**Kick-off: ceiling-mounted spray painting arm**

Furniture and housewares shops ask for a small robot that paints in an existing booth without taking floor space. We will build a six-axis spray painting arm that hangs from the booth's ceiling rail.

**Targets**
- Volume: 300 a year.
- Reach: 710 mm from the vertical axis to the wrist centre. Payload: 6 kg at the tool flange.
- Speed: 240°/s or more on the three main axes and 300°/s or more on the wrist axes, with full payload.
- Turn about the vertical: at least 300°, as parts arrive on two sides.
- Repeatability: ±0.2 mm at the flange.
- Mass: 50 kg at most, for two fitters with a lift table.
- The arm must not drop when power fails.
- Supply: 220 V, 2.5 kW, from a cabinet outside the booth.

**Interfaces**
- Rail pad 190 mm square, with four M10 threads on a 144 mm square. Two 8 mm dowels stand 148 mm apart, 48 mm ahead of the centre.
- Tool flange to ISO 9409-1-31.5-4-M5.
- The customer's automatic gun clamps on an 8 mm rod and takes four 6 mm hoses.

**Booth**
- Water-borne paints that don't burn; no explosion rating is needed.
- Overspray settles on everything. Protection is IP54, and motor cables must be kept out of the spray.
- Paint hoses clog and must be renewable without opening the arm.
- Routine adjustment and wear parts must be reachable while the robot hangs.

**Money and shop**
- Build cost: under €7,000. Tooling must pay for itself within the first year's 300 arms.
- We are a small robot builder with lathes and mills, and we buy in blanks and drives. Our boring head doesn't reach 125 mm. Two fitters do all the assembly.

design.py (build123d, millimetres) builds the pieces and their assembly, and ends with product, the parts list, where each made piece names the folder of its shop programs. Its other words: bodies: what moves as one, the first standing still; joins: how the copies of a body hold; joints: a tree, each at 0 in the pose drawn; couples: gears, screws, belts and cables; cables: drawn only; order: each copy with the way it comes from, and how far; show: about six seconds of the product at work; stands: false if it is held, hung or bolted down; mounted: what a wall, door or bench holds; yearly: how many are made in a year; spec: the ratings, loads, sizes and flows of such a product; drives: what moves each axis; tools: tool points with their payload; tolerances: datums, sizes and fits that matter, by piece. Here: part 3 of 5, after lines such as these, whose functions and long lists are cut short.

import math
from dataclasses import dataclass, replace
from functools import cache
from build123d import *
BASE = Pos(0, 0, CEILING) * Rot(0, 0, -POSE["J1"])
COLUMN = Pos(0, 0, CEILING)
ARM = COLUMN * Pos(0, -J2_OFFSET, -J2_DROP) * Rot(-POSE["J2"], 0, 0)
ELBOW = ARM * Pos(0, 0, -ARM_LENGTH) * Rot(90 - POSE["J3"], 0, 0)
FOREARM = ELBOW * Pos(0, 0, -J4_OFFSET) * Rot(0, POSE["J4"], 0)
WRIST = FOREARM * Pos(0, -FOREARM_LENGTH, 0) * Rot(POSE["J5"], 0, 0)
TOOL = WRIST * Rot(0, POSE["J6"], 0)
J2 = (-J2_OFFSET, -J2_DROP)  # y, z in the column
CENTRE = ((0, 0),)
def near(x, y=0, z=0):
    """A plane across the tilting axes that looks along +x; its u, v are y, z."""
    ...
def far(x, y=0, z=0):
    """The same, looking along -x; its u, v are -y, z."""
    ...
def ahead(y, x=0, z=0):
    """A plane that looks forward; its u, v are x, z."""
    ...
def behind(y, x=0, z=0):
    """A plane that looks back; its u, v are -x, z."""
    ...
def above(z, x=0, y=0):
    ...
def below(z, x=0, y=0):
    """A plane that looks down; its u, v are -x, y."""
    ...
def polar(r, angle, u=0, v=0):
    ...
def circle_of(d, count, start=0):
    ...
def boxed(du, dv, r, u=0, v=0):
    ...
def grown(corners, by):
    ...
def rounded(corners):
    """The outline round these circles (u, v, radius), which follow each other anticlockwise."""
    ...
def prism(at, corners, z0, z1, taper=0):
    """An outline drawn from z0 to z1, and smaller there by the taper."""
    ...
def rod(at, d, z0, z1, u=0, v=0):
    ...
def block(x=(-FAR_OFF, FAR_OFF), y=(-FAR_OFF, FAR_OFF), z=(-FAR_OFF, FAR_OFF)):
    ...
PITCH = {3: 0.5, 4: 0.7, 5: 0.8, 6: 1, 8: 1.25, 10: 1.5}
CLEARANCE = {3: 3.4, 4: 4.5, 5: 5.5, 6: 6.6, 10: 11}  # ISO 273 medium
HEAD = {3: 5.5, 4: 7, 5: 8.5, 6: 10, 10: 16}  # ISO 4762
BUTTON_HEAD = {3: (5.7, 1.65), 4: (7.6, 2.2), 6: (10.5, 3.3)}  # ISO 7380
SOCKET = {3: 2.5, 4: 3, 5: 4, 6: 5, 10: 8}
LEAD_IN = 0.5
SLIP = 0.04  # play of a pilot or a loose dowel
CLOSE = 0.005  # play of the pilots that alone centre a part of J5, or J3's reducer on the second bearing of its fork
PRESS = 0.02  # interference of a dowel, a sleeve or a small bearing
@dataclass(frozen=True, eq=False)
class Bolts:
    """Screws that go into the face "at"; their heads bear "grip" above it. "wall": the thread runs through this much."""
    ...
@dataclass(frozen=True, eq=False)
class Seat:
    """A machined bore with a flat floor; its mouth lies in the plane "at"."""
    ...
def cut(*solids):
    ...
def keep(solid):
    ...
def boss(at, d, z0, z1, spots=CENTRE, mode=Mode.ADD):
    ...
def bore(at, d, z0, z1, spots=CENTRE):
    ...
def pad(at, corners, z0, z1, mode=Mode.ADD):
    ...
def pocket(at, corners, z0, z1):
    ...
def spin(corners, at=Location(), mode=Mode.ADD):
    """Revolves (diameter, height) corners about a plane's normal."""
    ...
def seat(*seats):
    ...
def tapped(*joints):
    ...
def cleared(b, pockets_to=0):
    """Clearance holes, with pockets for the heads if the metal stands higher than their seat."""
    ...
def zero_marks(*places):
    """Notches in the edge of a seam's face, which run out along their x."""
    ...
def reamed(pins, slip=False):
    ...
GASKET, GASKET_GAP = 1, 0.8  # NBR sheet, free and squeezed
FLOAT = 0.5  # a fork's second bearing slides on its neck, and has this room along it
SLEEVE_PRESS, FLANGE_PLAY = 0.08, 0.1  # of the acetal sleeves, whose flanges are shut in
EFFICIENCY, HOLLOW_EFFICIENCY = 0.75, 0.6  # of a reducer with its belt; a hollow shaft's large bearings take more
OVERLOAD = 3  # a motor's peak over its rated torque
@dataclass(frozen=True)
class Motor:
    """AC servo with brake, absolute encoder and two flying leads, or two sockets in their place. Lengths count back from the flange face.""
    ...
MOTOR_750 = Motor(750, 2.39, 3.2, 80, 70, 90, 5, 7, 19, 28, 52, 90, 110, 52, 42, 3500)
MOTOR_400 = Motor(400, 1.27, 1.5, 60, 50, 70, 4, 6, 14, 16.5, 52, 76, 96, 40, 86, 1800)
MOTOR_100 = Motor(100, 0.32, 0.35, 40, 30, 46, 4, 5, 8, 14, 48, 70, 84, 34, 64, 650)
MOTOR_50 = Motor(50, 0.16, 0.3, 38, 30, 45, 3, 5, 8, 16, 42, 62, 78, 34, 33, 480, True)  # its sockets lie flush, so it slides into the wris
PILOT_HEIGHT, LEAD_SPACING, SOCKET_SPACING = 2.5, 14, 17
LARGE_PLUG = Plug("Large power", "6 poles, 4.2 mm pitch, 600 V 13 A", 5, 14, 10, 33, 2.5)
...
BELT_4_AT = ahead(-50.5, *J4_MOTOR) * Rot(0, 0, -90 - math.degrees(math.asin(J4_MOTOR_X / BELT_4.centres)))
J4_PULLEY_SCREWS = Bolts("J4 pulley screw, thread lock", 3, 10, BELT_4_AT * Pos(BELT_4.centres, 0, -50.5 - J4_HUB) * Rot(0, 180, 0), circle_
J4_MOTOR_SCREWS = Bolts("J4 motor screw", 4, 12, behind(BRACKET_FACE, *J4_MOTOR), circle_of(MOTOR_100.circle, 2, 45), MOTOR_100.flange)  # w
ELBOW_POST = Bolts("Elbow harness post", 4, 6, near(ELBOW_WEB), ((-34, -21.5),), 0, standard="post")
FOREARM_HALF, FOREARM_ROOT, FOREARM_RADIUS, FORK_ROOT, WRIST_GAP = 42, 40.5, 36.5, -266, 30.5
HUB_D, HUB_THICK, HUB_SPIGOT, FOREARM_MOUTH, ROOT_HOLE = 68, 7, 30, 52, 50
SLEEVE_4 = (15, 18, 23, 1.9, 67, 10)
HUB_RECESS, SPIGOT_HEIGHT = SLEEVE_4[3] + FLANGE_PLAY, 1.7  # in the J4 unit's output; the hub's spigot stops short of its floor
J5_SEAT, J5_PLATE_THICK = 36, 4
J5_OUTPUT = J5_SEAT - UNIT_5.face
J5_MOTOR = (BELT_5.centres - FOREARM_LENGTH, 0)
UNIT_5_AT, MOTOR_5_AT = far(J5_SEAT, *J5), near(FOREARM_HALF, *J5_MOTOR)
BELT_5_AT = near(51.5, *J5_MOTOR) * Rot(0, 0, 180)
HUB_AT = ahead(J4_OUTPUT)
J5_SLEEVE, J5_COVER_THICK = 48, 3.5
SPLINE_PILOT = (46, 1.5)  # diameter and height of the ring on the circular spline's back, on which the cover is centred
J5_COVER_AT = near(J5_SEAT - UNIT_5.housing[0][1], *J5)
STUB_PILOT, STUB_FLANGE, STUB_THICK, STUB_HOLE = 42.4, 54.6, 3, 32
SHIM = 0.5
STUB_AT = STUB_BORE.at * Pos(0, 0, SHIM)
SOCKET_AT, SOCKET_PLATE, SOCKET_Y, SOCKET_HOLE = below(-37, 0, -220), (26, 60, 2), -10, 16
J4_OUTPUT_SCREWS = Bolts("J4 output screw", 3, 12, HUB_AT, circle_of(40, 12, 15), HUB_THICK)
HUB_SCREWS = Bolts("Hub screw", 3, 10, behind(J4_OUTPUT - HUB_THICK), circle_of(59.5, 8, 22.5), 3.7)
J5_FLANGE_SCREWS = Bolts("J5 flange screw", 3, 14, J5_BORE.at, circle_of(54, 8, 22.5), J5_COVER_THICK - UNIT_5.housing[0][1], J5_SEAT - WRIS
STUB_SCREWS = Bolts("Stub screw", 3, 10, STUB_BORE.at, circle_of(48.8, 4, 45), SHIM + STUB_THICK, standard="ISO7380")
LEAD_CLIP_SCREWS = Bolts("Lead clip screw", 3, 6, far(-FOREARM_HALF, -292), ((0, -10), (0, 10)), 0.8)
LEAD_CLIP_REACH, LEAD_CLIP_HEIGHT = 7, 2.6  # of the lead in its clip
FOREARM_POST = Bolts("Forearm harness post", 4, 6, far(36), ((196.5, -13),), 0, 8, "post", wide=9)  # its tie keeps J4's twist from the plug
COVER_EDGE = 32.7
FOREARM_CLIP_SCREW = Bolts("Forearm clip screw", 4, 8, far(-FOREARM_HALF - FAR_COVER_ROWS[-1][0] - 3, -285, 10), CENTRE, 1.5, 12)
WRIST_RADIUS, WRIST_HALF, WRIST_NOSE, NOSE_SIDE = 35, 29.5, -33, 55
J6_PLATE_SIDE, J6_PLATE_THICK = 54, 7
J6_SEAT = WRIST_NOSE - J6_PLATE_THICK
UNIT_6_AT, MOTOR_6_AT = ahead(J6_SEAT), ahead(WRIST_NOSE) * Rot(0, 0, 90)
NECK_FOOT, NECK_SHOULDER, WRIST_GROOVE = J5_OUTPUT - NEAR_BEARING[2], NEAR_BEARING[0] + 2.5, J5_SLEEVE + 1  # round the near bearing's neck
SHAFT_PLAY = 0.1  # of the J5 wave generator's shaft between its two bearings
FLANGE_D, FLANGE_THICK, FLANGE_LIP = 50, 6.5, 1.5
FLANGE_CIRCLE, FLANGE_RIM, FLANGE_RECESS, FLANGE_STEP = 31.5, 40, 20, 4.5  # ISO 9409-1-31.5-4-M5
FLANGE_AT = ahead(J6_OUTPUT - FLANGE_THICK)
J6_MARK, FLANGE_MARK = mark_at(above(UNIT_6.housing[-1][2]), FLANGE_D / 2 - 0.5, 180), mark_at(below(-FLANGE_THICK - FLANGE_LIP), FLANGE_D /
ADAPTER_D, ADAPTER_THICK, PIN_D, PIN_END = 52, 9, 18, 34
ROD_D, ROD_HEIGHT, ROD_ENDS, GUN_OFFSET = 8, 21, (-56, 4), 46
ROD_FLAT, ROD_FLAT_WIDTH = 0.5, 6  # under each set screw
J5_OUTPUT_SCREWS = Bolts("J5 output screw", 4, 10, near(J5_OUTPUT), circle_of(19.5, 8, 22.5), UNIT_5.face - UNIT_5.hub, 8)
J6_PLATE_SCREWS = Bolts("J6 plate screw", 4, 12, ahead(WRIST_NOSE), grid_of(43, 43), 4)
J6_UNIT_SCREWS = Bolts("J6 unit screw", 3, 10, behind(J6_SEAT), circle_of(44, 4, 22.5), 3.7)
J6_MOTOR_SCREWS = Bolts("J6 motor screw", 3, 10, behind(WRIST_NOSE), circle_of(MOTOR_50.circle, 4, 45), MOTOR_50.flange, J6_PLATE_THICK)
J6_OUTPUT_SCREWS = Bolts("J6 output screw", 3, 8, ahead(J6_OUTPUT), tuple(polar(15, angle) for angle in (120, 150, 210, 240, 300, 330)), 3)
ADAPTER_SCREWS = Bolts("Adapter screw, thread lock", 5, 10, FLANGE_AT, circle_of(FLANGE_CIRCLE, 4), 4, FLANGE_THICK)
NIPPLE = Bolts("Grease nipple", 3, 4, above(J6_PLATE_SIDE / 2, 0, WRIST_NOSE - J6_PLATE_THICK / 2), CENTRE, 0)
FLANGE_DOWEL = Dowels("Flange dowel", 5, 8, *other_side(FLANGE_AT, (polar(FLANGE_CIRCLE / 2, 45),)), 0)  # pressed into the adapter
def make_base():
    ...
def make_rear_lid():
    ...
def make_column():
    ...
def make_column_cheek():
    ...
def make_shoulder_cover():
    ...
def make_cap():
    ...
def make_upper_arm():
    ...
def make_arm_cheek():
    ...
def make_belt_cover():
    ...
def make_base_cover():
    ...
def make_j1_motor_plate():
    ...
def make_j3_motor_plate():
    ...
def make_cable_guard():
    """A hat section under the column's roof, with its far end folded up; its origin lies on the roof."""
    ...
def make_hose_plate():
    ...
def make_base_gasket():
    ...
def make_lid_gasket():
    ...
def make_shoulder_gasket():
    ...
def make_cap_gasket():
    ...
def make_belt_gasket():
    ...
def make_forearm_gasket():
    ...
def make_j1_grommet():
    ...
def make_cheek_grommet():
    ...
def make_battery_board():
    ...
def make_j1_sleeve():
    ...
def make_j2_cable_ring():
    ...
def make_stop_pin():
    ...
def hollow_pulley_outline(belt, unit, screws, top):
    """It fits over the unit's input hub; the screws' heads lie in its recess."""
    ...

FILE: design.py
PULLEY_1, PULLEY_4 = hollow_pulley_outline(BELT_1, UNIT_1, J1_PULLEY_SCREWS, 17.5), hollow_pulley_outline(BELT_4, UNIT_4, J4_PULLEY_SCREWS, 9)


def hollow_pulley(outline, belt, screws):
    with BuildPart() as pulley:
        spin(outline)
        bore(above(0), belt.groove, -2, 20, belt.grooves)
        cleared(screws.seen_from(screws.at))
    return pulley.part


def make_j1_pulley():
    return hollow_pulley(PULLEY_1, BELT_1, J1_PULLEY_SCREWS)


def make_j4_pulley():
    return hollow_pulley(PULLEY_4, BELT_4, J4_PULLEY_SCREWS)


J2_SPIGOT, J2_ADAPTER_D = 86, 112
J2_ADAPTER_OUTLINE = ((40, -1.5), (J2_SPIGOT - SLIP - 1, -1.5), (J2_SPIGOT - SLIP, -1), (J2_SPIGOT - SLIP, 0), (J2_ADAPTER_D, 0), (J2_ADAPTER_D, J2_ADAPTER),
                      (MOTOR_750.pilot + SLIP + 1, J2_ADAPTER), (MOTOR_750.pilot + SLIP, J2_ADAPTER - LEAD_IN), (MOTOR_750.pilot + SLIP, J2_ADAPTER - 3.5), (40, J2_ADAPTER - 3.5))


def make_j2_adapter():
    with BuildPart() as adapter:
        spin(J2_ADAPTER_OUTLINE)
        cleared(J2_ADAPTER_SCREWS.seen_from(J2_ADAPTER_SCREWS.at), J2_ADAPTER + 1)
        tapped(J2_MOTOR_SCREWS.seen_from(J2_ADAPTER_SCREWS.at))
    return adapter.part


HUB_BORE = SLEEVE_4[1] - SLEEVE_PRESS
HUB_OUTLINE = ((HUB_BORE, 0), (SLEEVE_4[2] + 0.2, 0), (SLEEVE_4[2] + 0.2, -SPIGOT_HEIGHT), (HUB_SPIGOT - SLIP - 1, -SPIGOT_HEIGHT), (HUB_SPIGOT - SLIP, LEAD_IN - SPIGOT_HEIGHT),
               (HUB_SPIGOT - SLIP, 0), (HUB_D, 0), (HUB_D, HUB_THICK - LEAD_IN), (HUB_D - 2 * LEAD_IN, HUB_THICK), (HUB_BORE + 2 * LEAD_IN, HUB_THICK), (HUB_BORE, HUB_THICK - LEAD_IN))


def make_forearm_hub():
    with BuildPart() as hub:
        spin(HUB_OUTLINE)
        cleared(J4_OUTPUT_SCREWS.seen_from(HUB_AT))
        cleared(HUB_SCREWS.seen_from(HUB_AT), HUB_THICK + 1)
    return hub.part


STUB_NECK = STUB_AT.position.X + WRIST_HALF
STUB_TIP = STUB_NECK - BEARING_5[2]
STUB_OUTLINE = ((STUB_HOLE, STUB_TIP), (BEARING_5[0] - 2 * LEAD_IN, STUB_TIP), (BEARING_5[0] - CLOSE, STUB_TIP + LEAD_IN), (BEARING_5[0] - CLOSE, STUB_NECK),
                (STUB_PILOT - 0.6, STUB_NECK), (STUB_PILOT, STUB_NECK + 0.3), (STUB_PILOT, 0), (STUB_FLANGE, 0), (STUB_FLANGE, STUB_THICK), (STUB_HOLE + 6, STUB_THICK),
                (STUB_HOLE, STUB_THICK - 3))


def make_wrist_stub():
    with BuildPart() as stub:
        spin(STUB_OUTLINE)
        bore(above(0), CLEARANCE[STUB_SCREWS.size], 0, STUB_THICK, STUB_SCREWS.spots)
    return stub.part


def make_stub_shim():
    with BuildPart() as shim:
        boss(above(0), STUB_FLANGE, 0, SHIM)
        bore(above(0), STUB_PILOT + 0.3, 0, SHIM)
        bore(above(0), CLEARANCE[STUB_SCREWS.size], 0, SHIM, STUB_SCREWS.spots)
    return shim.part


# The sleeve's origin lies on the circular spline, against which it stands; the near bearing stands against its lip.
SLEEVE_END, SLEEVE_LIP, NEAR_SEAT = NECK_FOOT - J5_SEAT, J5_OUTPUT - J5_SEAT, NEAR_BEARING[1] - PRESS
J5_SLEEVE_OUTLINE = ((NEAR_SEAT + 0.6, SLEEVE_END), (J5_SLEEVE - 2 * LEAD_IN, SLEEVE_END), (J5_SLEEVE, SLEEVE_END + LEAD_IN), (J5_SLEEVE, 0), (J5_SLEEVE - 4, 0), (J5_SLEEVE - 4, SLEEVE_LIP + 1),
                     (NEAR_BEARING[1] - 2, SLEEVE_LIP + 1), (NEAR_BEARING[1] - 2, SLEEVE_LIP), (NEAR_SEAT, SLEEVE_LIP), (NEAR_SEAT, SLEEVE_END + 0.3))


def make_j5_sleeve():
    with BuildPart() as sleeve:
        spin(J5_SLEEVE_OUTLINE)
    return sleeve.part


INPUT_SEAT, INPUT_TOP = INPUT_BEARING[1] - PRESS, INPUT_BEARING[2] + FLOAT
J5_COVER_D, J5_COVER_PILOT = UNIT_5.housing[0][0] - 0.4, Seat("spline's pilot", below(0), SPLINE_PILOT[0] + CLOSE, SPLINE_PILOT[1] + 0.1, 0.2)
J5_COVER_OUTLINE = ((J5_COVER_PILOT.d + 2 * J5_COVER_PILOT.lead, 0), (J5_COVER_D, 0), (J5_COVER_D, J5_COVER_THICK), (INPUT_BEARING[1] + 6, J5_COVER_THICK), (INPUT_BEARING[1] + 6, INPUT_TOP + 1),
                    (INPUT_BEARING[1] - 3, INPUT_TOP + 1), (INPUT_BEARING[1] - 3, INPUT_TOP), (INPUT_SEAT, INPUT_TOP), (INPUT_SEAT, J5_COVER_PILOT.depth + 0.3),
                    (INPUT_SEAT + 0.6, J5_COVER_PILOT.depth), (J5_COVER_PILOT.d, J5_COVER_PILOT.depth), (J5_COVER_PILOT.d, J5_COVER_PILOT.lead))
SCALLOP, SCALLOPS = 12, circle_of(2 * COVER_EDGE, 4)  # round the bosses of the forearm's cover


def make_j5_cover():
    """Keeps the grease in, and carries the wave generator's shaft. Its pilot and its bearing's seat are bored in one cut."""
    with BuildPart() as cover:
        spin(J5_COVER_OUTLINE)
        bore(above(0), SCALLOP, 0, J5_COVER_THICK, SCALLOPS)
        cleared(J5_FLANGE_SCREWS.seen_from(J5_COVER_AT))
    return cover.part


J6_PLATE_CORNERS = boxed(J6_PLATE_SIDE, J6_PLATE_SIDE, 4)
J6_PLATE_BORE = Seat("motor and unit pilot", above(J6_PLATE_THICK), MOTOR_50.pilot + SLIP, J6_PLATE_THICK + 0.5)


def make_j6_plate():
    at = J6_PLATE_SCREWS.at
    with BuildPart() as plate:
        pad(above(0), J6_PLATE_CORNERS, 0, J6_PLATE_THICK)
        seat(J6_PLATE_BORE)
        cleared(J6_PLATE_SCREWS.seen_from(at), J6_PLATE_THICK + 1)
        cleared(J6_UNIT_SCREWS.seen_from(at), J6_PLATE_THICK + 1)
        bore(NIPPLE.seen_from(at).at, NIPPLE.size - PITCH[NIPPLE.size], -J6_PLATE_SIDE / 2, 0)  # the grease's way to the reducer
        tapped(J6_MOTOR_SCREWS.seen_from(at), NIPPLE.seen_from(at))
    return plate.part


FLANGE_OUTLINE = ((0, -FLANGE_THICK), (UNIT_6.output + SLIP, -FLANGE_THICK), (UNIT_6.output + SLIP, -FLANGE_THICK - FLANGE_LIP), (FLANGE_D, -FLANGE_THICK - FLANGE_LIP),
                  (FLANGE_D, -FLANGE_STEP), (FLANGE_RIM, -FLANGE_STEP), (FLANGE_RIM, -LEAD_IN), (FLANGE_RIM - 2 * LEAD_IN, 0), (FLANGE_RECESS + 2 * LEAD_IN, 0), (FLANGE_RECESS, -LEAD_IN),
                  (FLANGE_RECESS, -FLANGE_STEP), (0, -FLANGE_STEP))


def make_tool_flange():
    """ISO 9409-1-31.5-4-M5; its origin lies on the tool face."""
    with BuildPart() as flange:
        spin(FLANGE_OUTLINE)
        cleared(J6_OUTPUT_SCREWS.seen_from(FLANGE_AT), FLANGE_THICK + 1)
        zero_marks(FLANGE_MARK)
        tapped(ADAPTER_SCREWS.seen_from(FLANGE_AT))
        reamed(FLANGE_DOWEL.seen_from(FLANGE_AT), slip=True)
    return flange.part


ADAPTER_PILOT = FLANGE_RIM + 0.15  # its play takes up the scatter of the dowel's place
ADAPTER_OUTLINE = ((0, 0), (ADAPTER_PILOT, 0), (ADAPTER_PILOT, 1 - FLANGE_STEP), (ADAPTER_PILOT + 1, 0.5 - FLANGE_STEP), (ADAPTER_D, 0.5 - FLANGE_STEP), (ADAPTER_D, ADAPTER_THICK - 0.5),
                   (ADAPTER_D - 1, ADAPTER_THICK), (PIN_D, ADAPTER_THICK), (PIN_D, PIN_END - 0.5), (PIN_D - 1, PIN_END), (0, PIN_END))
ROD_SCREW = Bolts("Rod set screw", 4, 5, ahead(ROD_FLAT - PIN_D / 2, 0, ROD_HEIGHT), CENTRE, 0, standard="ISO4026")


def make_gun_adapter():
    with BuildPart() as adapter:
        spin(ADAPTER_OUTLINE)
        cleared(ADAPTER_SCREWS.seen_from(FLANGE_AT), ADAPTER_THICK + 1)
        reamed(FLANGE_DOWEL.seen_from(FLANGE_AT))
        bore(near(0, 0, ROD_HEIGHT), ROD_D, -PIN_D, ROD_ENDS[1] + 1)
        bore(ROD_SCREW.at, ROD_SCREW.size, ROD_FLAT - PIN_D / 2, 1)
    return adapter.part


ROD_LENGTH = ROD_ENDS[1] - ROD_ENDS[0]
ROD_OUTLINE = ((0, 0), (ROD_D - SLIP - 1, 0), (ROD_D - SLIP, 0.5), (ROD_D - SLIP, ROD_LENGTH - 0.5), (ROD_D - SLIP - 1, ROD_LENGTH), (0, ROD_LENGTH))
ROD_FLATS = [far(ROD_FLAT - ROD_D / 2, 0, x - ROD_ENDS[0]) for x in (-GUN_OFFSET, 0)]


def make_gun_rod():
    with BuildPart() as bar:
        spin(ROD_OUTLINE)
        for at in ROD_FLATS:
            pocket(at, boxed(2 * ROD_D, ROD_FLAT_WIDTH, 1), 0, 1)
    return bar.part


# ---------------------------------------------------------------- bought parts
def hexagon(at, flats, z0, z1, mode=Mode.ADD):
    with BuildSketch(Plane(at).offset(z0)) as section:
        RegularPolygon(flats / 2, 6, major_radius=False)
    extrude(section.sketch, z1 - z0, mode=mode)


@cache
def make_screw(standard, d, length):
    shank = ((0, -length), (0.8 * d, -length), (d, 0.1 * d - length), (d, 0))
    with BuildPart() as screw:
        if standard == "ISO4762":
            spin((*shank, (HEAD[d], 0), (HEAD[d], 0.9 * d), (HEAD[d] - 0.2 * d, d), (0, d)))
            hexagon(above(0), SOCKET[d], 0.45 * d, d, Mode.SUBTRACT)
        elif standard == "ISO7380":
            head, high = BUTTON_HEAD[d]
            spin((*shank, (head, 0), (head, 0.15 * high), (0.85 * head, 0.5 * high), (0.55 * head, high), (0, high)))
            hexagon(above(0), 0.63 * d, 0.3 * high, high, Mode.SUBTRACT)
        elif standard == "DIN923":
            shoulder, high, head, thick = SHOULDER
            spin((*shank, (shoulder, 0), (shoulder, high), (head, high), (head, high + thick - 0.5), (head - 1, high + thick), (0, high + thick)))
            pocket(above(high + thick), boxed(head + 2, 1.2, 0.1), -1.3, 0)
        else:
            spin((*shank, (0, 0)))
            hexagon(above(0), d / 2, -0.4 * d, 0, Mode.SUBTRACT)
    return screw.part


def screw_of(b):
    return make_screw(b.standard, b.size, b.length)


def make_jack_screw():
    with BuildPart() as screw:
        spin(((JACK_BORE, 0), (JACK - 1, 0), (JACK, 0.5), (JACK, JACK_LENGTH), (JACK_BORE, JACK_LENGTH)))
        hexagon(above(JACK_LENGTH), JACK_SOCKET, -4, 0, Mode.SUBTRACT)
    return screw.part


def make_dowel(d, length, hole=0):
    with BuildPart() as dowel:
        spin(((hole, 0), (d - 0.6, 0), (d, 0.6), (d, length - 0.6), (d - 0.6, length), (hole, length)))
    return dowel.part


def key_of(motor, z0, z1, play=0):
    """ISO 773 parallel key on the shaft's +y side."""
    width = {19: 6, 14: 5, 8: 3, 6: 2}[motor.shaft]
    return block((-width / 2 - play, width / 2 + play), (0, motor.shaft / 2 + 0.4 * width + 3 * play), (z0, z1))


def outlets_of(motor):
    """Where the two leads leave, power and encoder; these planes look along +y, with their v toward each other."""
    face = behind((motor.cap if motor.leads > motor.brake_end else motor.frame) / 2, 0, -motor.leads)
    return [face * Rot(0, 0, turn) * Pos(0, -(SOCKET_SPACING if motor.sockets else LEAD_SPACING) / 2) for turn in (90, -90)]


def lead_outlets(motor, start, end):
    """In the part of the motor that lies between these lengths: the leads are sealed in, or plugged into sockets."""
    if start < motor.leads < end:
        outlets = outlets_of(motor)
        pad(outlets[0], boxed(14 if motor.sockets else 10, 24, 2, 0, (outlets[1].position - outlets[0].position).length / 2), -7, 0)
        for at, p in zip(outlets, WRIST_PLUGS.values()):
            if motor.sockets:
                pocket(at, plug_nose(p, 0.1), -p.length / 5, 1)
                pocket(at, boxed(4, p.latch + 0.2, 0.2, 0, p.height / 2 + p.latch / 2 + 0.2), -p.length / 5 - 0.2, 1)  # for the latch
            else:
                bore(at, 5, -1, 1)


@cache
def make_stator(m):
    holes = circle_of(m.circle, 4, 45)
    with BuildPart() as stator:
        pad(above(0), boxed(m.frame, m.frame, 0.1), -m.body_end, -m.flange)
        keep(rod(above(0), 1.12 * m.frame, -m.length, 0))
        bore(above(0), HEAD[m.screw] + 1, -m.length, 0, holes)
        pad(above(0), boxed(m.frame, m.frame, m.frame / 9), -m.flange, 0)
        boss(above(0), m.pilot, 0, PILOT_HEIGHT)
        bore(above(0), CLEARANCE[m.screw], -m.flange, 0, holes)
        bore(above(0), m.shaft + 0.06, -m.length, PILOT_HEIGHT)
        bore(above(0), 0.55 * m.frame + 1, 3 - m.body_end, -m.flange - 1)
        lead_outlets(m, 0, m.body_end)
    return stator.part


@cache
def make_rotor(m):
    with BuildPart() as rotor:
        boss(above(0), m.shaft, -m.brake_end - 3, m.shaft_length)
        boss(above(0), 0.55 * m.frame, 3.1 - m.body_end, -m.flange - 1.1)
        boss(above(0), 0.6 * m.frame, -m.body_end - 7, -m.body_end - 4)  # brake disc
        add(key_of(m, m.shaft_length / 2, m.shaft_length - 1))
        bore(above(m.shaft_length), m.end_screw, -2.5 * m.end_screw, 0)
    return rotor.part


@cache
def make_brake(m):
    with BuildPart() as brake:
        spin(((m.shaft + 1, -m.body_end), (0.95 * m.frame, -m.body_end), (0.95 * m.frame, 1 - m.brake_end), (0.95 * m.frame - 2, -m.brake_end), (m.shaft + 1, -m.brake_end)))
        bore(above(0), 0.6 * m.frame + 1, -m.body_end - 7.2, -m.body_end - 3.8)
        bore(above(0), HEAD[m.screw] + 1, -m.length, 0, circle_of(m.circle, 4, 45))
        lead_outlets(m, m.body_end, m.brake_end)
    return brake.part


@cache
def make_encoder(m):
    with BuildPart() as encoder:
        spin(((m.shaft + 1, -m.brake_end), (m.cap, -m.brake_end), (m.cap, 2 - m.length), (m.cap - 4, -m.length), (0, -m.length), (0, -m.brake_end - 4), (m.shaft + 1, -m.brake_end - 4)))
        lead_outlets(m, m.brake_end, m.length)
    return encoder.part


def plug_nose(p, play=0):
    """One corner is rounder than the others, so it goes in one way only."""
    (a, *others), big = boxed(p.width - 2 + play, p.height - 2 + play, 0.3), boxed(p.width - 2 + play, p.height - 2 + play, 1.8)
    return (big[0], *others)


@cache
def make_socket(p):
    """The harness comes in along +z; the halves meet on z = 0."""
    with BuildPart() as socket:
        pad(above(0), boxed(p.width, p.height, 0.5), -p.length / 2, 0)
        pocket(above(0), plug_nose(p, 0.1), -p.length / 5, 0)
    return socket.part


@cache
def make_plug(p):
    """The latch's hook is left out"""
    top = p.height / 2
    with BuildPart() as plug:
        pad(above(0), boxed(p.width, p.height, 0.5), 0, p.length / 2)
        pad(above(0), plug_nose(p), 0.2 - p.length / 5, 0)
        add([block((-1.7, 1.7), (top + 0.4, top + p.latch), (-p.length / 5, p.length / 3)), block((-1.7, 1.7), (0, top + p.latch), (1, 3))])
    return plug.part


def make_wrist_plug(p):
    with BuildPart() as plug:
        add(make_plug(p))
        spin(((0, 0), (p.height, 0), (p.cable + 1, BOOT), (0, BOOT)), above(p.length / 2))
    return plug.part


def threaded_holes(joints, place):
    """Tapped holes of a bought part that stands at this place."""
    for b in joints:
        bore(b.seen_from(place).at, b.size, b.grip - b.length - 1.5 * PITCH[b.size], 0.1, b.spots)


def make_unit_housing(u, place, flange=None, tapped_for=()):
    """Circular spline, outer race of the crossed roller bearing, and end cover."""
    back, front = u.housing[0][1], u.housing[-1][2]
    with BuildPart() as housing:
        for d, z0, z1 in u.housing:
            boss(above(0), d, z0, z1)
        race = (u.hub + front) / 2
        spin(((0, back - 1), (u.shaft + 0.06, back - 1), (u.shaft + 0.06, u.cup_end - 0.1), (u.cup + 0.2, u.cup_end - 0.1), (u.cup + 0.2, u.hub - 0.1), (u.output + 0.06, u.hub - 0.1),
              (u.output + 0.06, race - 1.55), (u.output + 3.16, race), (u.output + 0.06, race + 1.55), (u.output + 0.06, front + 1), (0, front + 1)), mode=Mode.SUBTRACT)
        if flange:
            cleared(flange.seen_from(place), 16 * (u is UNIT_2))
        if u is UNIT_2:
            bore(above(0), J2_SPIGOT, back, back + 2)
        if u is UNIT_6:
            bore(above(0), GREASE_MOUTH, back, u.cup_end)
            bore(above(u.cup_end), u.cup + 0.2, -GREASE_GAP, 0)
            zero_marks(J6_MARK)
        threaded_holes(tapped_for, place)
    return housing.part


def make_unit_output(u, place, screws, end_screw=None):
    """Flexspline and inner race. The wave generator's end screw goes in through its middle."""
    race = (u.hub + u.housing[-1][2]) / 2
    shoulder = ((u.cup, u.hub), (u.output, u.hub)) if u.cup != u.output else ()
    with BuildPart() as output:
        spin(((u.bore, u.hub), (u.cup - 1.6, u.hub), (u.cup - 1.6, u.cup_end), (u.cup, u.cup_end), *shoulder, (u.output, race - 1.5), (u.output + 3, race),
              (u.output, race + 1.5), (u.output, u.face - 0.3), (u.output - 0.6, u.face), (u.bore, u.face)))
        if u is UNIT_4:
            bore(above(0), HUB_SPIGOT, u.face - HUB_RECESS, u.face)
        if end_screw:
            bore(above(0), end_screw.pocket, u.hub, u.face)
        threaded_holes([screws], place)
    return output.part


def make_wave_generator(u, place, motor=None, screws=None):
    """Cam with its thin bearing. It has a hollow hub for a pulley, a keyed shaft, or the motor's bore with a floor that the end screw draws onto the shaft."""
    floor = screws.seen_from(place).at.position.Z if motor and screws else None
    with BuildPart() as generator:
        boss(above(0), u.shaft, u.shaft_end, floor + screws.grip if floor else u.hub - 0.5)
        boss(above(0), u.cup - 1.8, u.cup_end, u.cup_end + min(u.size * 0.4, u.hub - u.cup_end - 1))
        if u.bore:
            bore(above(0), u.bore, u.shaft_end, u.hub)
            threaded_holes([screws], place)
        elif floor:
            bore(above(0), motor.shaft, u.shaft_end, floor)
            cut(key_of(motor, u.shaft_end, floor, 0.01))
            cleared(screws.seen_from(place))
        else:
            add(key_of(motor, u.shaft_end + 1, u.shaft_end + 8))
    return generator.part


def make_flat_spline(u=UNIT_5):
    with BuildPart() as spline:
        boss(above(0), *u.housing[0])
        boss(above(u.housing[0][1]), SPLINE_PILOT[0], -SPLINE_PILOT[1], 0)
        bore(above(0), u.cup + 0.2, u.housing[0][1] - SPLINE_PILOT[1], 0)
        cleared(J5_FLANGE_SCREWS.seen_from(UNIT_5_AT))
    return spline.part


def make_flat_flexspline(u=UNIT_5):
    with BuildPart() as cup:
        spin(((PILOT_BEARING[1], u.face), (u.output, u.face), (u.output, u.hub + 0.5), (u.cup, u.hub + 0.5), (u.cup, u.cup_end), (u.cup - 1.2, u.cup_end), (u.cup - 1.2, u.hub),
              (PILOT_BEARING[1], u.hub)))
        cleared(J5_OUTPUT_SCREWS.seen_from(OUTPUT_AT["J5"]))
    return cup.part

def make_flat_generator(u=UNIT_5):
    """It comes on its shaft, which stands between the pilot bearing and the cover's."""
    shoulder = u.housing[0][1] - FLOAT
    with BuildPart() as generator:
        boss(above(0), u.cup - 1.4, u.cup_end + 0.3, FLOAT)
        for (d, _, width), z0, z1 in ((PILOT_BEARING, 0, u.face - SHAFT_PLAY), (INPUT_BEARING, 0, shoulder)):
            boss(above(0), d + 2, z0, z1)
            boss(above(0), d, z1, z1 + math.copysign(width, z1))
        boss(above(0), u.shaft, u.shaft_end, 0)
        add(key_of(MOTOR_100, u.shaft_end + 0.5, u.shaft_end + 6.5))
    return generator.part


def pulley_screw(motor):
    """The set screw lies under a groove, a quarter turn from the key."""
    d, length = {19: (5, 10), 14: (4, 6), 8: (3, 4)}[motor.shaft]
    return Bolts("Pulley set screw", d, length, near(motor.shaft / 2 + length), CENTRE, 0, standard="ISO4026")


@cache
def make_pulley(belt, motor, flanged=True):
    """Only the motor's pulley has flanges, so the belt slides on and off the reducer's."""
    half, screw = belt.width / 2 + 0.5, pulley_screw(motor)
    with BuildPart() as pulley:
        boss(above(0), belt.outside, -half, half)
        bore(above(0), belt.groove, -half, half, belt.grooves)
        for z in (-half - 0.8, half) * flanged:
            boss(above(0), belt.outside + belt.pitch - 0.6, z, z + 0.8)
        bore(above(0), motor.shaft, -half - 1, half + 1)
        cut(key_of(motor, -half - 1, half + 1, 0.01))
        bore(near(0), screw.size, 0, belt.outside)
    return pulley.part


def make_belt(belt):
    """It runs from the motor's pulley, on the origin, along +x."""
    small, steps, back = belt.at_motor, round(belt.centres / belt.pitch), {3: 1.2, 5: 1.75}[belt.pitch]
    r0, r1 = (math.hypot(*pulley.grooves[0]) for pulley in (small, belt))
    teeth = [(x, y) for x, y in small.grooves if x < -0.01] + [(x + belt.centres, y) for x, y in belt.grooves if x > 0.01]
    teeth += [(k * belt.pitch, side * (r0 + (r1 - r0) * k / steps)) for k in range(steps + 1) for side in (1, -1)]
    pulleys = ((0, 0, small.outside / 2), (belt.centres, 0, belt.outside / 2))
    with BuildPart() as band:
        with BuildSketch() as loop:
            add(Face(rounded(grown(pulleys, back)), [rounded(pulleys)]))
            with Locations(*teeth):
                Circle({3: 0.88, 5: 1.5}[belt.pitch])
        extrude(loop.sketch, belt.width / 2, both=True)
    return band.part


def make_bearing_ring(bearing, outer):
    """Sealed ball bearing; the balls are drawn on the inner ring."""
    hole, outside, width = bearing
    middle, play, ball = (hole + outside) / 2, 0.06 * outer, min(3, (outside - hole) / 4)
    track = ((middle + play, 0), (middle + play, (width - ball) / 2), (middle + ball + play, width / 2), (middle + play, (width + ball) / 2), (middle + play, width))
    with BuildPart() as ring:
        d, edge = (outside, -0.6) if outer else (hole, 0.6)
        spin((*track, (d + edge, width), (d, width - 0.3), (d, 0.3), (d + edge, 0)))
    return ring.part


def make_washer(hole, outside, thick):
    with BuildPart() as washer:
        boss(above(0), outside, 0, thick)
        bore(above(0), hole, 0, thick)
    return washer.part


def make_stop_buffer():
    with BuildPart() as buffer:
        boss(above(0), STOP_BUFFER[0], 0, STOP_BUFFER[1])
        bore(above(0), STOP_PIN - 0.5, 0, STOP_BUFFER[1])  # stretched over the pin
    return buffer.part


CONNECTOR_DEPTH = 16  # of its insert, inside the lid


POWER_PINS, SIGNAL_PINS = ((9, 7, 9), 5.6, 1.6), ((17, 16, 17), 2.8, 1)  # pins in each row, pitch, diameter


def make_connector(rows, pitch, pin):
    """Heavy-duty rectangular bulkhead housing, size 16A, with its insert and the pins of its lever."""
    with BuildPart() as connector:
        pad(above(0), boxed(29, 96, 4), 0, CONNECTOR_SCREWS.grip)
        pad(above(0), boxed(27, 78, 4), 0, 24)
        pad(above(0), grown(CONNECTOR_HOLE, -1), -CONNECTOR_DEPTH, 0)
        pocket(above(0), boxed(22, 72, 2), 10, 24)
        boss(above(0), pin, 10, 20, [((i - 1) * pitch, (k - (count - 1) / 2) * pitch) for i, count in enumerate(rows) for k in range(count)])
        boss(behind(0, 0, 15), 5, 38, 43)
        boss(ahead(0, 0, 15), 5, 38, 43)
        bore(above(0), CLEARANCE[3], 0, CONNECTOR_SCREWS.grip, CONNECTOR_SPOTS)
    return connector.part


def make_user_socket():
    """M12 panel socket, IEC 61076-2-101, with a right-angle back."""
    with BuildPart() as socket:
        hexagon(above(0), 15, 0, 3)
        spin(((0, -16.5), (12, -16.5), (12, 9), (9, 9), (9, 4), (0, 4)))
    return socket.part


def make_nut(d, flats, height):
    with BuildPart() as nut:
        hexagon(above(0), flats, 0, height)
        bore(above(0), d, 0, height)
    return nut.part


POST_HEIGHT = {BASE_POSTS: 100, ARM_POST: 20, ELBOW_POST: 45, FOREARM_POST: 70}
FLATS = {3: 5.5, 4: 7, 6: 10}


def make_post(b):
    """Hexagon standoff, to which the harness is tied."""
    with BuildPart() as post:
        hexagon(above(0), FLATS[b.size], 0, POST_HEIGHT[b])
        boss(above(0), b.size, -b.length, 0)
        bore(above(0), b.size, POST_HEIGHT[b] - 2 * b.size, POST_HEIGHT[b])
    return post.part


# Each tie goes round a post, on the origin, and round the harness beside it: (u, v, radius) of both
BASE_TIE, ARM_TIE, ELBOW_TIE = ((0, 0, 5.75), (0, -15.5, 9)), ((0, 0, 6.3), (0, 11.5, 8.6)), ((0, 0, 4.02), (8, -7, 6.8))
FOREARM_TIE = ((0, 0, 6.7), (0, 8.8, 5.2), (0, 0, 6.7), (0, -6.4, 4))  # the four motor cables cross over the post, the user cable under it
TIE_WIDTH, TIE_THICK = 2.5, 1


def make_cable_tie(loop):
    u, v, radius = loop[1]
    with BuildPart() as tie:
        pad(above(0), grown(loop, TIE_THICK), -TIE_WIDTH / 2, TIE_WIDTH / 2)
        pad(above(0) * Rot(0, 0, math.degrees(math.atan2(v, u))), boxed(3.4, 4.4, 0.5, math.hypot(u, v) + radius + 2, 0), -2.2, 2.2)  # lock
        pocket(above(0), loop, -TIE_WIDTH, TIE_WIDTH)
    return tie.part


def make_ring_terminal(b):
    """The wire leaves along +x."""
    reach, _, height = TERMINAL_ENTRY
    with BuildPart() as terminal:
        pad(above(0), ((0, 0, b.size), (8, 0, height)), 0, TERMINAL_THICK)
        boss(near(0, 0, height + 0.05), 2 * height, reach - 7, reach)
        bore(near(0, 0, height + 0.05), 2.6, reach - 6, reach)
        bore(above(0), b.size + 0.3, 0, TERMINAL_THICK)
    return terminal.part


def make_grease_nipple():
    with BuildPart() as nipple:
        spin(((0, -NIPPLE.length), (NIPPLE.size, -NIPPLE.length), (NIPPLE.size, 3), (4, 4), (3, 5.5), (0, 5.5)))
        hexagon(above(0), 5, 0, 2)
    return nipple.part


def make_blanking_plug():
    with BuildPart() as plug:
        spin(((0, 0), (ROOT_HOLE + 0.6, 0), (ROOT_HOLE + 0.6, -6), (ROOT_HOLE - 1, -7), (ROOT_HOLE - 5, -7), (ROOT_HOLE - 5, -2.5), (0, -2.5)))
    return plug.part


CLIP_BUNDLE, CLIP_REACH = 16, 15


def p_clip(screw, bundle, reach, height, width, band):
    """The bundle runs along its y."""
    loop, foot = behind(0, reach, height), reach - bundle / 4
    with BuildPart() as clip:
        boss(loop, bundle + 2 * band, -width / 2, width / 2)
        pad(above(0), boxed(foot + width / 2, width, width / 5, (foot - width / 2) / 2, 0), 0, screw.grip)
        add(block((foot - 2 * band, foot), (-width / 2, width / 2), (0, height - bundle / 3)))
        bore(loop, bundle, -width / 2, width / 2)
        bore(above(0), CLEARANCE[screw.size], 0, screw.grip)
    return clip.part


def make_hose_clip():
    return p_clip(COLUMN_CLIP_SCREW, CLIP_BUNDLE, CLIP_REACH, CLIP_BUNDLE / 2 + 3, 10, 1)


def make_lead_clip():
    return p_clip(LEAD_CLIP_SCREWS, WRIST_PLUGS["J6 power"].cable, LEAD_CLIP_REACH, LEAD_CLIP_HEIGHT, 6, LEAD_CLIP_SCREWS.grip)


HOSE_TIE = ((0, -0.2, CLIP_BUNDLE / 2), (0, 0.2, CLIP_BUNDLE / 2))

# The gun's origin lies on the rod; it sprays along +z.
GUN_BODY, GUN_FRONT, GUN_BACK, GUN_TAIL = 30, 18, -20, -40
GUN_PORTS = (behind(14, 0, 9), behind(14, 0, -12), Rot(0, 0, 75) * behind(14, 0, 8), Rot(0, 0, -48) * behind(14, 0, -2))  # paint, trigger air, atomising air, fan air
FITTING_LENGTH, NOZZLE, NOZZLE_TIP = 13, 1.3, 15
GUN_SCREW = Bolts("Gun set screw", 4, 6, ahead(ROD_FLAT - ROD_D / 2 - 6), CENTRE, 0, standard="ISO4026")


def make_gun_body():
    with BuildPart() as body:
        spin(((0, GUN_BACK), (GUN_BODY - 2, GUN_BACK), (GUN_BODY, GUN_BACK + 1), (GUN_BODY, -6), (25, 0), (25, GUN_FRONT - 3), (21, GUN_FRONT), (0, GUN_FRONT)))
        boss(near(0), 16, 0, 17)
        for port in GUN_PORTS:
            boss(port, 14, -9, 2)
        for port in GUN_PORTS:
            bore(port, 13.5, 2, 9)
            bore(port, 8, -5, 2)
        bore(GUN_PORTS[0], 4, -15, 0)  # the paint's way to the nozzle
        bore(above(0), 4, 6.5, GUN_FRONT)
        bore(near(0), ROD_D, -12, 17)
        bore(GUN_SCREW.at, GUN_SCREW.size, -7, 6)
    return body.part


def make_gun_air_cap():
    with BuildPart() as cap:
        spin(((4, 0), (22, 0), (24, 1), (24, 8), (22, 9), (16, 9), (14, 12), (4, 13), (2.4, NOZZLE_TIP), (NOZZLE, NOZZLE_TIP), (NOZZLE, 12), (4, 9)), above(GUN_FRONT))
        for side in (1, -1):  # horns
            add(prism(above(GUN_FRONT), boxed(4.5, 6, 2, side * 7, 0), 8, 20, 0.8))
    return cap.part


def make_gun_cylinder():
    with BuildPart() as cylinder:
        spin(((0, GUN_BACK), (27, GUN_BACK), (27, GUN_TAIL + 8), (25, GUN_TAIL + 7), (12, GUN_TAIL + 7), (12, GUN_TAIL + 1), (10, GUN_TAIL), (0, GUN_TAIL)))
    return cylinder.part


def make_hose_fitting():
    with BuildPart() as fitting:
        spin(((4, -4), (8, -4), (8, 7), (10, 7), (10, FITTING_LENGTH), (4, FITTING_LENGTH)))
        hexagon(above(0), 11, 2, 7)
        bore(above(0), 4, -4, FITTING_LENGTH)
    return fitting.part


# ---------------------------------------------------------------- places
@dataclass(frozen=True)
class Drive:
    """One axis: the link that carries motor and reducer, and their places in it."""
    name: str
    body: str
    link: Location
    motor: Motor
    motor_at: Location
    unit: Reducer
    unit_at: Location
    speed: float
    belt: Belt = None
    belt_at: Location = None

    @property
    def geared(self):
        """The motor's rated torque at the joint."""
        belt = self.belt.teeth / self.belt.at_motor.teeth if self.belt else 1
        return (HOLLOW_EFFICIENCY if self.unit.bore else EFFICIENCY) * self.motor.torque * belt * self.unit.ratio

    @property
    def rated(self):
        """The weaker of reducer and motor sets the torque."""
        return round(min(self.unit.rated, self.geared), 1)

    @property
    def peak(self):
        return round(min(self.unit.peak, OVERLOAD * self.geared), 1)

    @property
    def rotor_at(self):
        """A belted rotor stands with its key in the pulley's keyway."""
        return self.belt_at * Pos(0, 0, (self.belt_at.inverse() * self.motor_at).position.Z) if self.belt else self.motor_at

    @property
    def driven_at(self):
        return self.belt_at * Pos(self.belt.centres, 0, 0)

    @property
    def input_at(self):
        """The wave generator stands with its key or keyway in line with what drives it."""
        mate = self.driven_at if self.belt else self.motor_at
        height = (mate.inverse() * self.unit_at).position.Z
        return mate * Pos(0, 0, height) * Rot(0, 180 * (Plane(mate).z_dir.dot(Plane(self.unit_at).z_dir) < 0), 0)

    @property
    def outlets(self):
        return [self.motor_at * at for at in outlets_of(self.motor)]


D1 = Drive("J1", "base", BASE, MOTOR_750, MOTOR_1_AT, UNIT_1, UNIT_1_AT, 270, BELT_1, BELT_1_AT)
D2 = Drive("J2", "arm", ARM, MOTOR_750, MOTOR_2_AT, UNIT_2, UNIT_2_AT, 270)
D3 = Drive("J3", "arm", ARM, MOTOR_400, MOTOR_3_AT, UNIT_3, UNIT_3_AT, 270, BELT_3, BELT_3_AT)
D4 = Drive("J4", "elbow", ELBOW, MOTOR_100, MOTOR_4_AT, UNIT_4, UNIT_4_AT, 335, BELT_4, BELT_4_AT)
D5 = Drive("J5", "forearm", FOREARM, MOTOR_100, MOTOR_5_AT * Rot(0, 0, 90), UNIT_5, UNIT_5_AT, 335, BELT_5, BELT_5_AT)
D6 = Drive("J6", "wrist", WRIST, MOTOR_50, MOTOR_6_AT, UNIT_6, UNIT_6_AT, 540)
DRIVES = (D1, D2, D3, D4, D5, D6)
# the outputs of the reducers, each in the link that it is screwed to
OUTPUT_AT = {"J1": below(J1_SEAT), "J2": far(J2_SEAT, *J2), "J3": near(J3_SEAT), "J4": ahead(J4_SEAT), "J5": far(J5_SEAT), "J6": ahead(J6_SEAT)}
BEARING_2_AT, BEARING_3_AT, BEARING_5_AT = far(BARREL_HALF), far(ELBOW_HALF), near(-WRIST_HALF)
NEAR_BEARING_AT, PILOT_BEARING_AT, INPUT_BEARING_AT = far(J5_OUTPUT), far(J5_OUTPUT), J5_COVER_AT * Pos(0, 0, FLOAT)
J1_SLEEVE_AT, J4_SLEEVE_AT = above(J1_OUTPUT - FLANGE_PLAY), behind(J4_OUTPUT + SLEEVE_4[3])
J1_GROMMET_AT = J1_SLEEVE_AT * Pos(0, 0, LEAD_IN - SLEEVE_1[5])
WASHERS_AT = [at * Pos(0, 0, -WASHER[2]) for at in CEILING_BOLTS.heads]
BASE_TERMINAL_AT = BASE_EARTH_SCREW.at * Pos(*BASE_EARTH_SCREW.spots[0]) * Rot(0, 0, 90)
COLUMN_TERMINALS_AT = [COLUMN_EARTH_SCREWS.at * Pos(*spot) * Rot(0, 0, turn) for spot, turn in zip(COLUMN_EARTH_SCREWS.spots, (0, 190))]
GUARD_TERMINALS_AT = [EARTH_SCREWS.at * Pos(u, v) * Rot(180, 0, 0) for u, v in EARTH_SCREWS.spots]
J4_NUTS_AT = [J4_MOTOR_SCREWS.at * Pos(u, v, -BRACKET_THICK) * Rot(0, 180, 30) for u, v in J4_MOTOR_SCREWS.spots]
BASE_TIES_AT = [at * Pos(0, 0, POST_HEIGHT[BASE_POSTS] - 8) for at in BASE_POSTS.heads]
ARM_TIE_AT, ELBOW_TIE_AT = Pos((ARM_POST.heads[0] * Pos(0, 0, 11)).position) * Rot(0, -45, 0), ELBOW_POST.heads[0] * Pos(0, 0, POST_HEIGHT[ELBOW_POST] - 3)
FOREARM_TIE_AT = Pos((FOREARM_POST.heads[0] * Pos(0, 0, POST_HEIGHT[FOREARM_POST] - 10)).position) * Rot(0, 0, -45) * ahead(0)
SOCKET_PLATE_AT = SOCKET_AT * Pos(0, 0, GASKET_GAP)
LEAD_CLIPS_AT = [LEAD_CLIP_SCREWS.at * Pos(u, v) * Rot(0, 0, math.copysign(90, v)) for u, v in LEAD_CLIP_SCREWS.spots]
ROOT_PLUG_AT, USER_SOCKET_AT = ahead(FORK_ROOT), SOCKET_PLATE_AT * Pos(0, SOCKET_Y, SOCKET_PLATE[2])
GUN_AT = FLANGE_AT * Pos(-GUN_OFFSET, 0, ROD_HEIGHT)
CLIPS = {"base": (BASE, BASE_CLIP_SCREW, 180), "column": (COLUMN, COLUMN_CLIP_SCREW, -115), "arm": (ARM, ARM_CLIP_SCREW, 180),
         "forearm": (FOREARM, FOREARM_CLIP_SCREW, -27)}  # link, screw, turn
LINKS = {"base": BASE, "column": COLUMN, "arm": ARM, "elbow": ELBOW, "forearm": FOREARM, "wrist": WRIST, "tool": TOOL}


def along(origin, heading, up):
    """A plane that looks along the heading, with its v up."""
    return Location(Plane(origin, Vector(up).cross(Vector(heading)), heading))


def on_cheek(name, heading, run):
    """A place under the shoulder cover, this far along a cable from where it turns down."""
    c = next(c for c in HARNESS if c.name == name)
    return along((c.layer, *polar(run, heading, c.y, CHEEK_ROWS[1])), (0, *polar(1, heading)), (-1, 0, 0))


# The motors' plugs lie where a finger reaches them: J1's behind the rear lid, J2's and J3's under the shoulder cover, J4's beside their motor behind the elbow's cap,
# J5's and J6's under the far forearm cover. Kind, link, place
PLUG_X, PLUG_Y = -FOREARM_HALF - 4.1, J5_MOTOR[0] - 5
PLUGS = {"J1 power": (LARGE_PLUG, "base", along((LEAD_SPACING / 2, 133, -128), (0, 0, 1), (0, 1, 0))),
         "J1 encoder": (ENCODER_PLUG, "base", along((-LEAD_SPACING / 2, 133, -124), (0, 0, 1), (0, 1, 0))),
         "J2 power": (LARGE_PLUG, "column", on_cheek("J2 power", 271, 34)), "J2 encoder": (ENCODER_PLUG, "column", on_cheek("J2 encoder", 258, 36)),
         "J3 power": (LARGE_PLUG, "column", on_cheek("J3 power", 223, 34)), "J3 encoder": (ENCODER_PLUG, "column", on_cheek("J3 encoder", 239, 36)),
         **{name: (kind, "elbow", along((at.position.X - 3, at.position.Y - 12 - kind.length / 2, at.position.Z - 12.6), (0, 1, 0), (0, 0, -1)))
            for name, kind, at in zip(("J4 power", "J4 encoder"), (SMALL_PLUG, ENCODER_PLUG), D4.outlets)},
         **{name: (kind, "forearm", along((PLUG_X, PLUG_Y, z), (0, -1, 0), (-1, 0, 0)))
            for name, kind, z in (("J5 power", SMALL_PLUG, 6), ("J5 encoder", ENCODER_PLUG, -6), ("J6 power", SMALL_PLUG, -17), ("J6 encoder", ENCODER_PLUG, 17))}}


def plugs_at(kind):
    return [LINKS[body] * at for k, body, at in PLUGS.values() if k is kind]


# The bow between the clips on base and column, behind the robot, is the slack for J1's whole range
HOSE_WAY = (("base", -95, 15, 0), "base", ("base", -117, 47, -118), ("base", -174, 126, -138), ("column", -214, 175, -215), ("column", -190, 150, -282), ("column", -122, 72, -272),
            "column", ("column", -113, -32, -312), ("column", -118, -53, -357), ("arm", -116, -36, -40), ("arm", -100, 36, -110), ("arm", -87, 34, -205), "arm",
            ("arm", -92, 8, -312), ("forearm", -90, -36, -6), ("forearm", -78, -92, -55), ("forearm", -72, -169, -72), ("forearm", -72, -232, -64), ("forearm", -70, -277, -33),
            "forearm", ("forearm", -72, -319, 44), ("forearm", -72, -345, 64), ("forearm", -75, -396, 45), ("wrist", -69, -41, 84), ("wrist", -67, -72, 84))
HOSE_D, HOSE_BENDS, HOSE_BAND, TIED = 6, (24, 24, 24, 34), 0.6, (-9, -8)  # the run of the last bends; the band's share of the last stretch; the marks at which the hoses are tied


def clip_at(body):
    link, screw, turn = CLIPS[body]
    return link * screw.at * Rot(0, 0, turn)


def point(body, *xyz):
    return body, (LINKS[body] * Pos(*xyz)).position


def hose_marks():
    """Link, place and heading of the bundle at each mark of its way."""
    marks = [(m, (clip_at(m) * Pos(CLIP_REACH, 0, CLIP_BUNDLE / 2 + 3)).position) if m in CLIPS else point(*m) for m in HOSE_WAY]
    spine = [p for _, p in marks]
    legs = [(b - a).normalized() for a, b in zip(spine, spine[1:])]
    free = [(a + b).normalized() for a, b in zip([legs[0], *legs[:-2], legs[-1], legs[-1]], [*legs, legs[-1]])]
    return [(body, p, Plane(clip_at(m)).y_dir if m in CLIPS else heading) for m, (body, p), heading in zip(HOSE_WAY, marks, free)]


def hose_band_ends():
    (_, start, _), (_, end, _) = hose_marks()[-2:]
    return start, start + (end - start) * HOSE_BAND


def hose_ties_at():
    """Two under the forearm, and two on the band."""
    marks, (start, end) = hose_marks(), hose_band_ends()
    return [Location(Plane(p, z_dir=heading)) for p, heading in (*(marks[k][1:] for k in TIED), *((start + (end - start) * share, end - start) for share in (0.12, 0.88)))]


def pins_at(link, pins):
    return [link * pins.at * Pos(u, v, -pins.length / 2) for u, v in pins.spots]


if __name__ == "__main__":
    cap, cap_gasket, forearm_gasket, clip = make_cap(), make_cap_gasket(), make_forearm_gasket(), make_hose_clip()
    assembly = Compound(children=[
        BASE * make_base(),  # Base-1
        BASE * BASE_COVER_SCREWS.at * Pos(0, 0, GASKET_GAP) * make_base_cover(),  # Base cover-1
        BASE * BASE_COVER_SCREWS.at * make_base_gasket(),  # Base gasket-1
        BASE * make_rear_lid(),  # Rear lid-1
        BASE * LID_SCREWS.at * make_lid_gasket(),  # Lid gasket-1
        BASE * BOARD_AT * make_battery_board(),  # Battery board-1
        BASE * CONNECTOR_SCREWS.at * Pos(*CONNECTORS[0]) * make_connector(*POWER_PINS),  # Power connector-1
        BASE * CONNECTOR_SCREWS.at * Pos(*CONNECTORS[1]) * make_connector(*SIGNAL_PINS),  # Signal connector-1
        BASE * below(J1_SEAM, *tuple(STOP_AT.position)[:2]) * make_stop_pin(),  # Stop pin-1
        BASE * STOP_SCREW.at * screw_of(STOP_SCREW),  # Stop set screw, thread lock-1
        BASE * STOP_AT * make_stop_buffer(),  # Stop buffer-1
        BASE * BASE_TERMINAL_AT * make_ring_terminal(BASE_EARTH_SCREW),  # Base earth terminal-1
        *[BASE * at * make_post(BASE_POSTS) for at in BASE_POSTS.heads],  # Base harness post
        *[BASE * at * make_cable_tie(BASE_TIE) for at in BASE_TIES_AT],  # Base cable tie
        BASE * J1_PLATE_SCREWS.at * make_j1_motor_plate(),  # J1 motor plate-1
        BASE * D1.motor_at * make_stator(MOTOR_750),  # J1 motor stator-1
        BASE * D1.rotor_at * make_rotor(MOTOR_750),  # J1 motor rotor-1
        BASE * D1.motor_at * make_brake(MOTOR_750),  # J1 motor brake-1
        BASE * D1.motor_at * make_encoder(MOTOR_750),  # J1 motor encoder-1
        BASE * UNIT_1_AT * make_unit_housing(UNIT_1, UNIT_1_AT, J1_FLANGE_SCREWS),  # J1 reducer-1
        COLUMN * OUTPUT_AT["J1"] * make_unit_output(UNIT_1, OUTPUT_AT["J1"], J1_OUTPUT_SCREWS),  # J1 flexspline-1
        BASE * UNIT_1_AT * make_wave_generator(UNIT_1, UNIT_1_AT, screws=J1_PULLEY_SCREWS),  # J1 wave generator-1
        BASE * J1_PULLEY_SCREWS.at * make_j1_pulley(),  # J1 pulley-1
        BASE * BELT_1_AT * make_pulley(BELT_1, MOTOR_750),  # J1 motor pulley-1
        BASE * BELT_1_AT * pulley_screw(MOTOR_750).at * screw_of(pulley_screw(MOTOR_750)),  # J1 pulley set screw-1
        BASE * BELT_1_AT * make_belt(BELT_1),  # J1 belt-1
        *[BASE * at * screw_of(CEILING_BOLTS) for at in CEILING_BOLTS.heads],  # Ceiling bolt
        *[BASE * at * make_washer(*WASHER) for at in WASHERS_AT],  # Ceiling washer
        *[BASE * at * screw_of(BASE_COVER_SCREWS) for at in BASE_COVER_SCREWS.heads],  # Base cover screw
        *[BASE * at * screw_of(J1_FLANGE_SCREWS) for at in J1_FLANGE_SCREWS.heads],  # J1 flange screw
        *[BASE * at * screw_of(J1_PLATE_SCREWS) for at in J1_PLATE_SCREWS.heads],  # J1 plate screw
        *[BASE * J1_LOCK_SCREWS.at * Pos(*spot) * make_jack_screw() for spot in J1_LOCK_SCREWS.spots],  # J1 jack screw
        *[BASE * at * screw_of(J1_LOCK_SCREWS) for at in J1_LOCK_SCREWS.heads],  # J1 lock screw, thread lock
        *[BASE * at * screw_of(J1_MOTOR_SCREWS) for at in J1_MOTOR_SCREWS.heads],  # J1 motor screw
        *[BASE * at * screw_of(J1_PULLEY_SCREWS) for at in J1_PULLEY_SCREWS.heads],  # J1 pulley screw, thread lock
        *[BASE * at * screw_of(LID_SCREWS) for at in LID_SCREWS.heads],  # Lid screw
        *[BASE * at * screw_of(CONNECTOR_SCREWS) for at in CONNECTOR_SCREWS.heads],  # Connector screw
        *[BASE * at * screw_of(BOARD_SCREWS) for at in BOARD_SCREWS.heads],  # Board screw
        *[BASE * at * screw_of(BASE_EARTH_SCREW) for at in BASE_EARTH_SCREW.heads],  # Base earth screw
        *[BASE * at * screw_of(BASE_CLIP_SCREW) for at in BASE_CLIP_SCREW.heads],  # Base clip screw

        COLUMN * make_column(),  # Column-1
        COLUMN * make_column_cheek(),  # Column cheek-1
        COLUMN * make_shoulder_cover(),  # Shoulder cover-1
        COLUMN * COVER_SCREWS.at * make_shoulder_gasket(),  # Shoulder gasket-1
        COLUMN * COLUMN_CAP_AT * cap,  # Cap-1
        COLUMN * COLUMN_CAP_AT * cap_gasket,  # Cap gasket-1
        COLUMN * above(ROOF) * make_cable_guard(),  # Cable guard-1
        *[COLUMN * at * make_ring_terminal(COLUMN_EARTH_SCREWS) for at in COLUMN_TERMINALS_AT],  # Column earth terminal
        *[COLUMN * at * make_ring_terminal(EARTH_SCREWS) for at in GUARD_TERMINALS_AT],  # Earth terminal
        *[COLUMN * at * Pos(0, 0, TERMINAL_THICK) * make_nut(3, FLATS[3], 2.4) for at in GUARD_TERMINALS_AT],  # Earth nut
        COLUMN * J1_GROMMET_AT * make_j1_grommet(),  # J1 grommet-1
        COLUMN * near(CHEEK_FACE) * make_cheek_grommet(),  # Cheek grommet-1
        COLUMN * RING_AT * make_j2_cable_ring(),  # J2 cable ring-1
        COLUMN * HOSE_BOSS * make_hose_plate(),  # Hose plate-1
        COLUMN * J1_SLEEVE_AT * make_j1_sleeve(),  # J1 sleeve-1
        *[at * make_dowel(CHEEK_DOWELS.d, CHEEK_DOWELS.length) for at in pins_at(COLUMN, CHEEK_DOWELS)],  # Column dowel
        *[COLUMN * at * screw_of(J1_OUTPUT_SCREWS) for at in J1_OUTPUT_SCREWS.heads],  # J1 output screw

        *[COLUMN * at * screw_of(CHEEK_SCREWS) for at in CHEEK_SCREWS.heads],  # Column cheek screw
        *[COLUMN * at * screw_of(COVER_SCREWS) for at in COVER_SCREWS.heads],  # Shoulder cover screw
        *[COLUMN * at * screw_of(COVER_NECK_SCREWS) for at in COVER_NECK_SCREWS.heads],  # Shoulder neck screw
        *[COLUMN * at * screw_of(COVER_TOP_SCREWS) for at in COVER_TOP_SCREWS.heads],  # Shoulder top screw
        *[COLUMN * at * screw_of(RING_SCREWS) for at in RING_SCREWS.heads],  # Ring screw
        *[COLUMN * at * screw_of(J2_OUTPUT_SCREWS) for at in J2_OUTPUT_SCREWS.heads],  # J2 output screw
        *[COLUMN * at * screw_of(GUARD_SCREWS) for at in GUARD_SCREWS.heads],  # Guard screw
        *[COLUMN * at * screw_of(EARTH_SCREWS) for at in EARTH_SCREWS.heads],  # Earth screw
        *[COLUMN * at * screw_of(COLUMN_EARTH_SCREWS) for at in COLUMN_EARTH_SCREWS.heads],  # Column earth screw
        *[COLUMN * at * screw_of(HOSE_PLATE_SCREW) for at in HOSE_PLATE_SCREW.heads],  # Hose plate screw
        *[COLUMN * at * screw_of(COLUMN_CLIP_SCREW) for at in COLUMN_CLIP_SCREW.heads],  # Column clip screw
        *[COLUMN * at * screw_of(COLUMN_CAP_SCREWS) for at in COLUMN_CAP_SCREWS.heads],  # Column cap screw

        ARM * make_upper_arm(),  # Upper arm-1
        ARM * make_arm_cheek(),  # Arm cheek-1
        ARM * make_belt_cover(),  # Belt cover-1
        ARM * BELT_COVER_SCREWS.at * make_belt_gasket(),  # Belt gasket-1
        ARM * ARM_CAP_AT * cap,  # Cap-2
        ARM * ARM_CAP_AT * cap_gasket,  # Cap gasket-2
        ARM * J2_ADAPTER_SCREWS.at * make_j2_adapter(),  # J2 adapter-1
        ARM * D2.motor_at * make_stator(MOTOR_750),  # J2 motor stator-1
        ARM * D2.rotor_at * make_rotor(MOTOR_750),  # J2 motor rotor-1
        ARM * D2.motor_at * make_brake(MOTOR_750),  # J2 motor brake-1
        ARM * D2.motor_at * make_encoder(MOTOR_750),  # J2 motor encoder-1
        ARM * UNIT_2_AT * make_unit_housing(UNIT_2, UNIT_2_AT, J2_FLANGE_SCREWS, [J2_ADAPTER_SCREWS]),  # J2 reducer-1
        COLUMN * OUTPUT_AT["J2"] * make_unit_output(UNIT_2, OUTPUT_AT["J2"], J2_OUTPUT_SCREWS, J2_END_SCREW),  # J2 flexspline-1
        ARM * D2.input_at * make_wave_generator(UNIT_2, UNIT_2_AT, MOTOR_750, J2_END_SCREW),  # J2 wave generator-1
        ARM * BEARING_2_AT * make_bearing_ring(BEARING_2, True),  # J2 bearing outer ring-1
        ARM * BEARING_2_AT * make_bearing_ring(BEARING_2, False),  # J2 bearing inner ring-1
        ARM * MOTOR_3_AT * make_j3_motor_plate(),  # J3 motor plate-1
        ARM * D3.motor_at * make_stator(MOTOR_400),  # J3 motor stator-1
        ARM * D3.rotor_at * make_rotor(MOTOR_400),  # J3 motor rotor-1
        ARM * D3.motor_at * make_brake(MOTOR_400),  # J3 motor brake-1
        ARM * D3.motor_at * make_encoder(MOTOR_400),  # J3 motor encoder-1
        ARM * UNIT_3_AT * make_unit_housing(UNIT_3, UNIT_3_AT, J3_FLANGE_SCREWS),  # J3 reducer-1
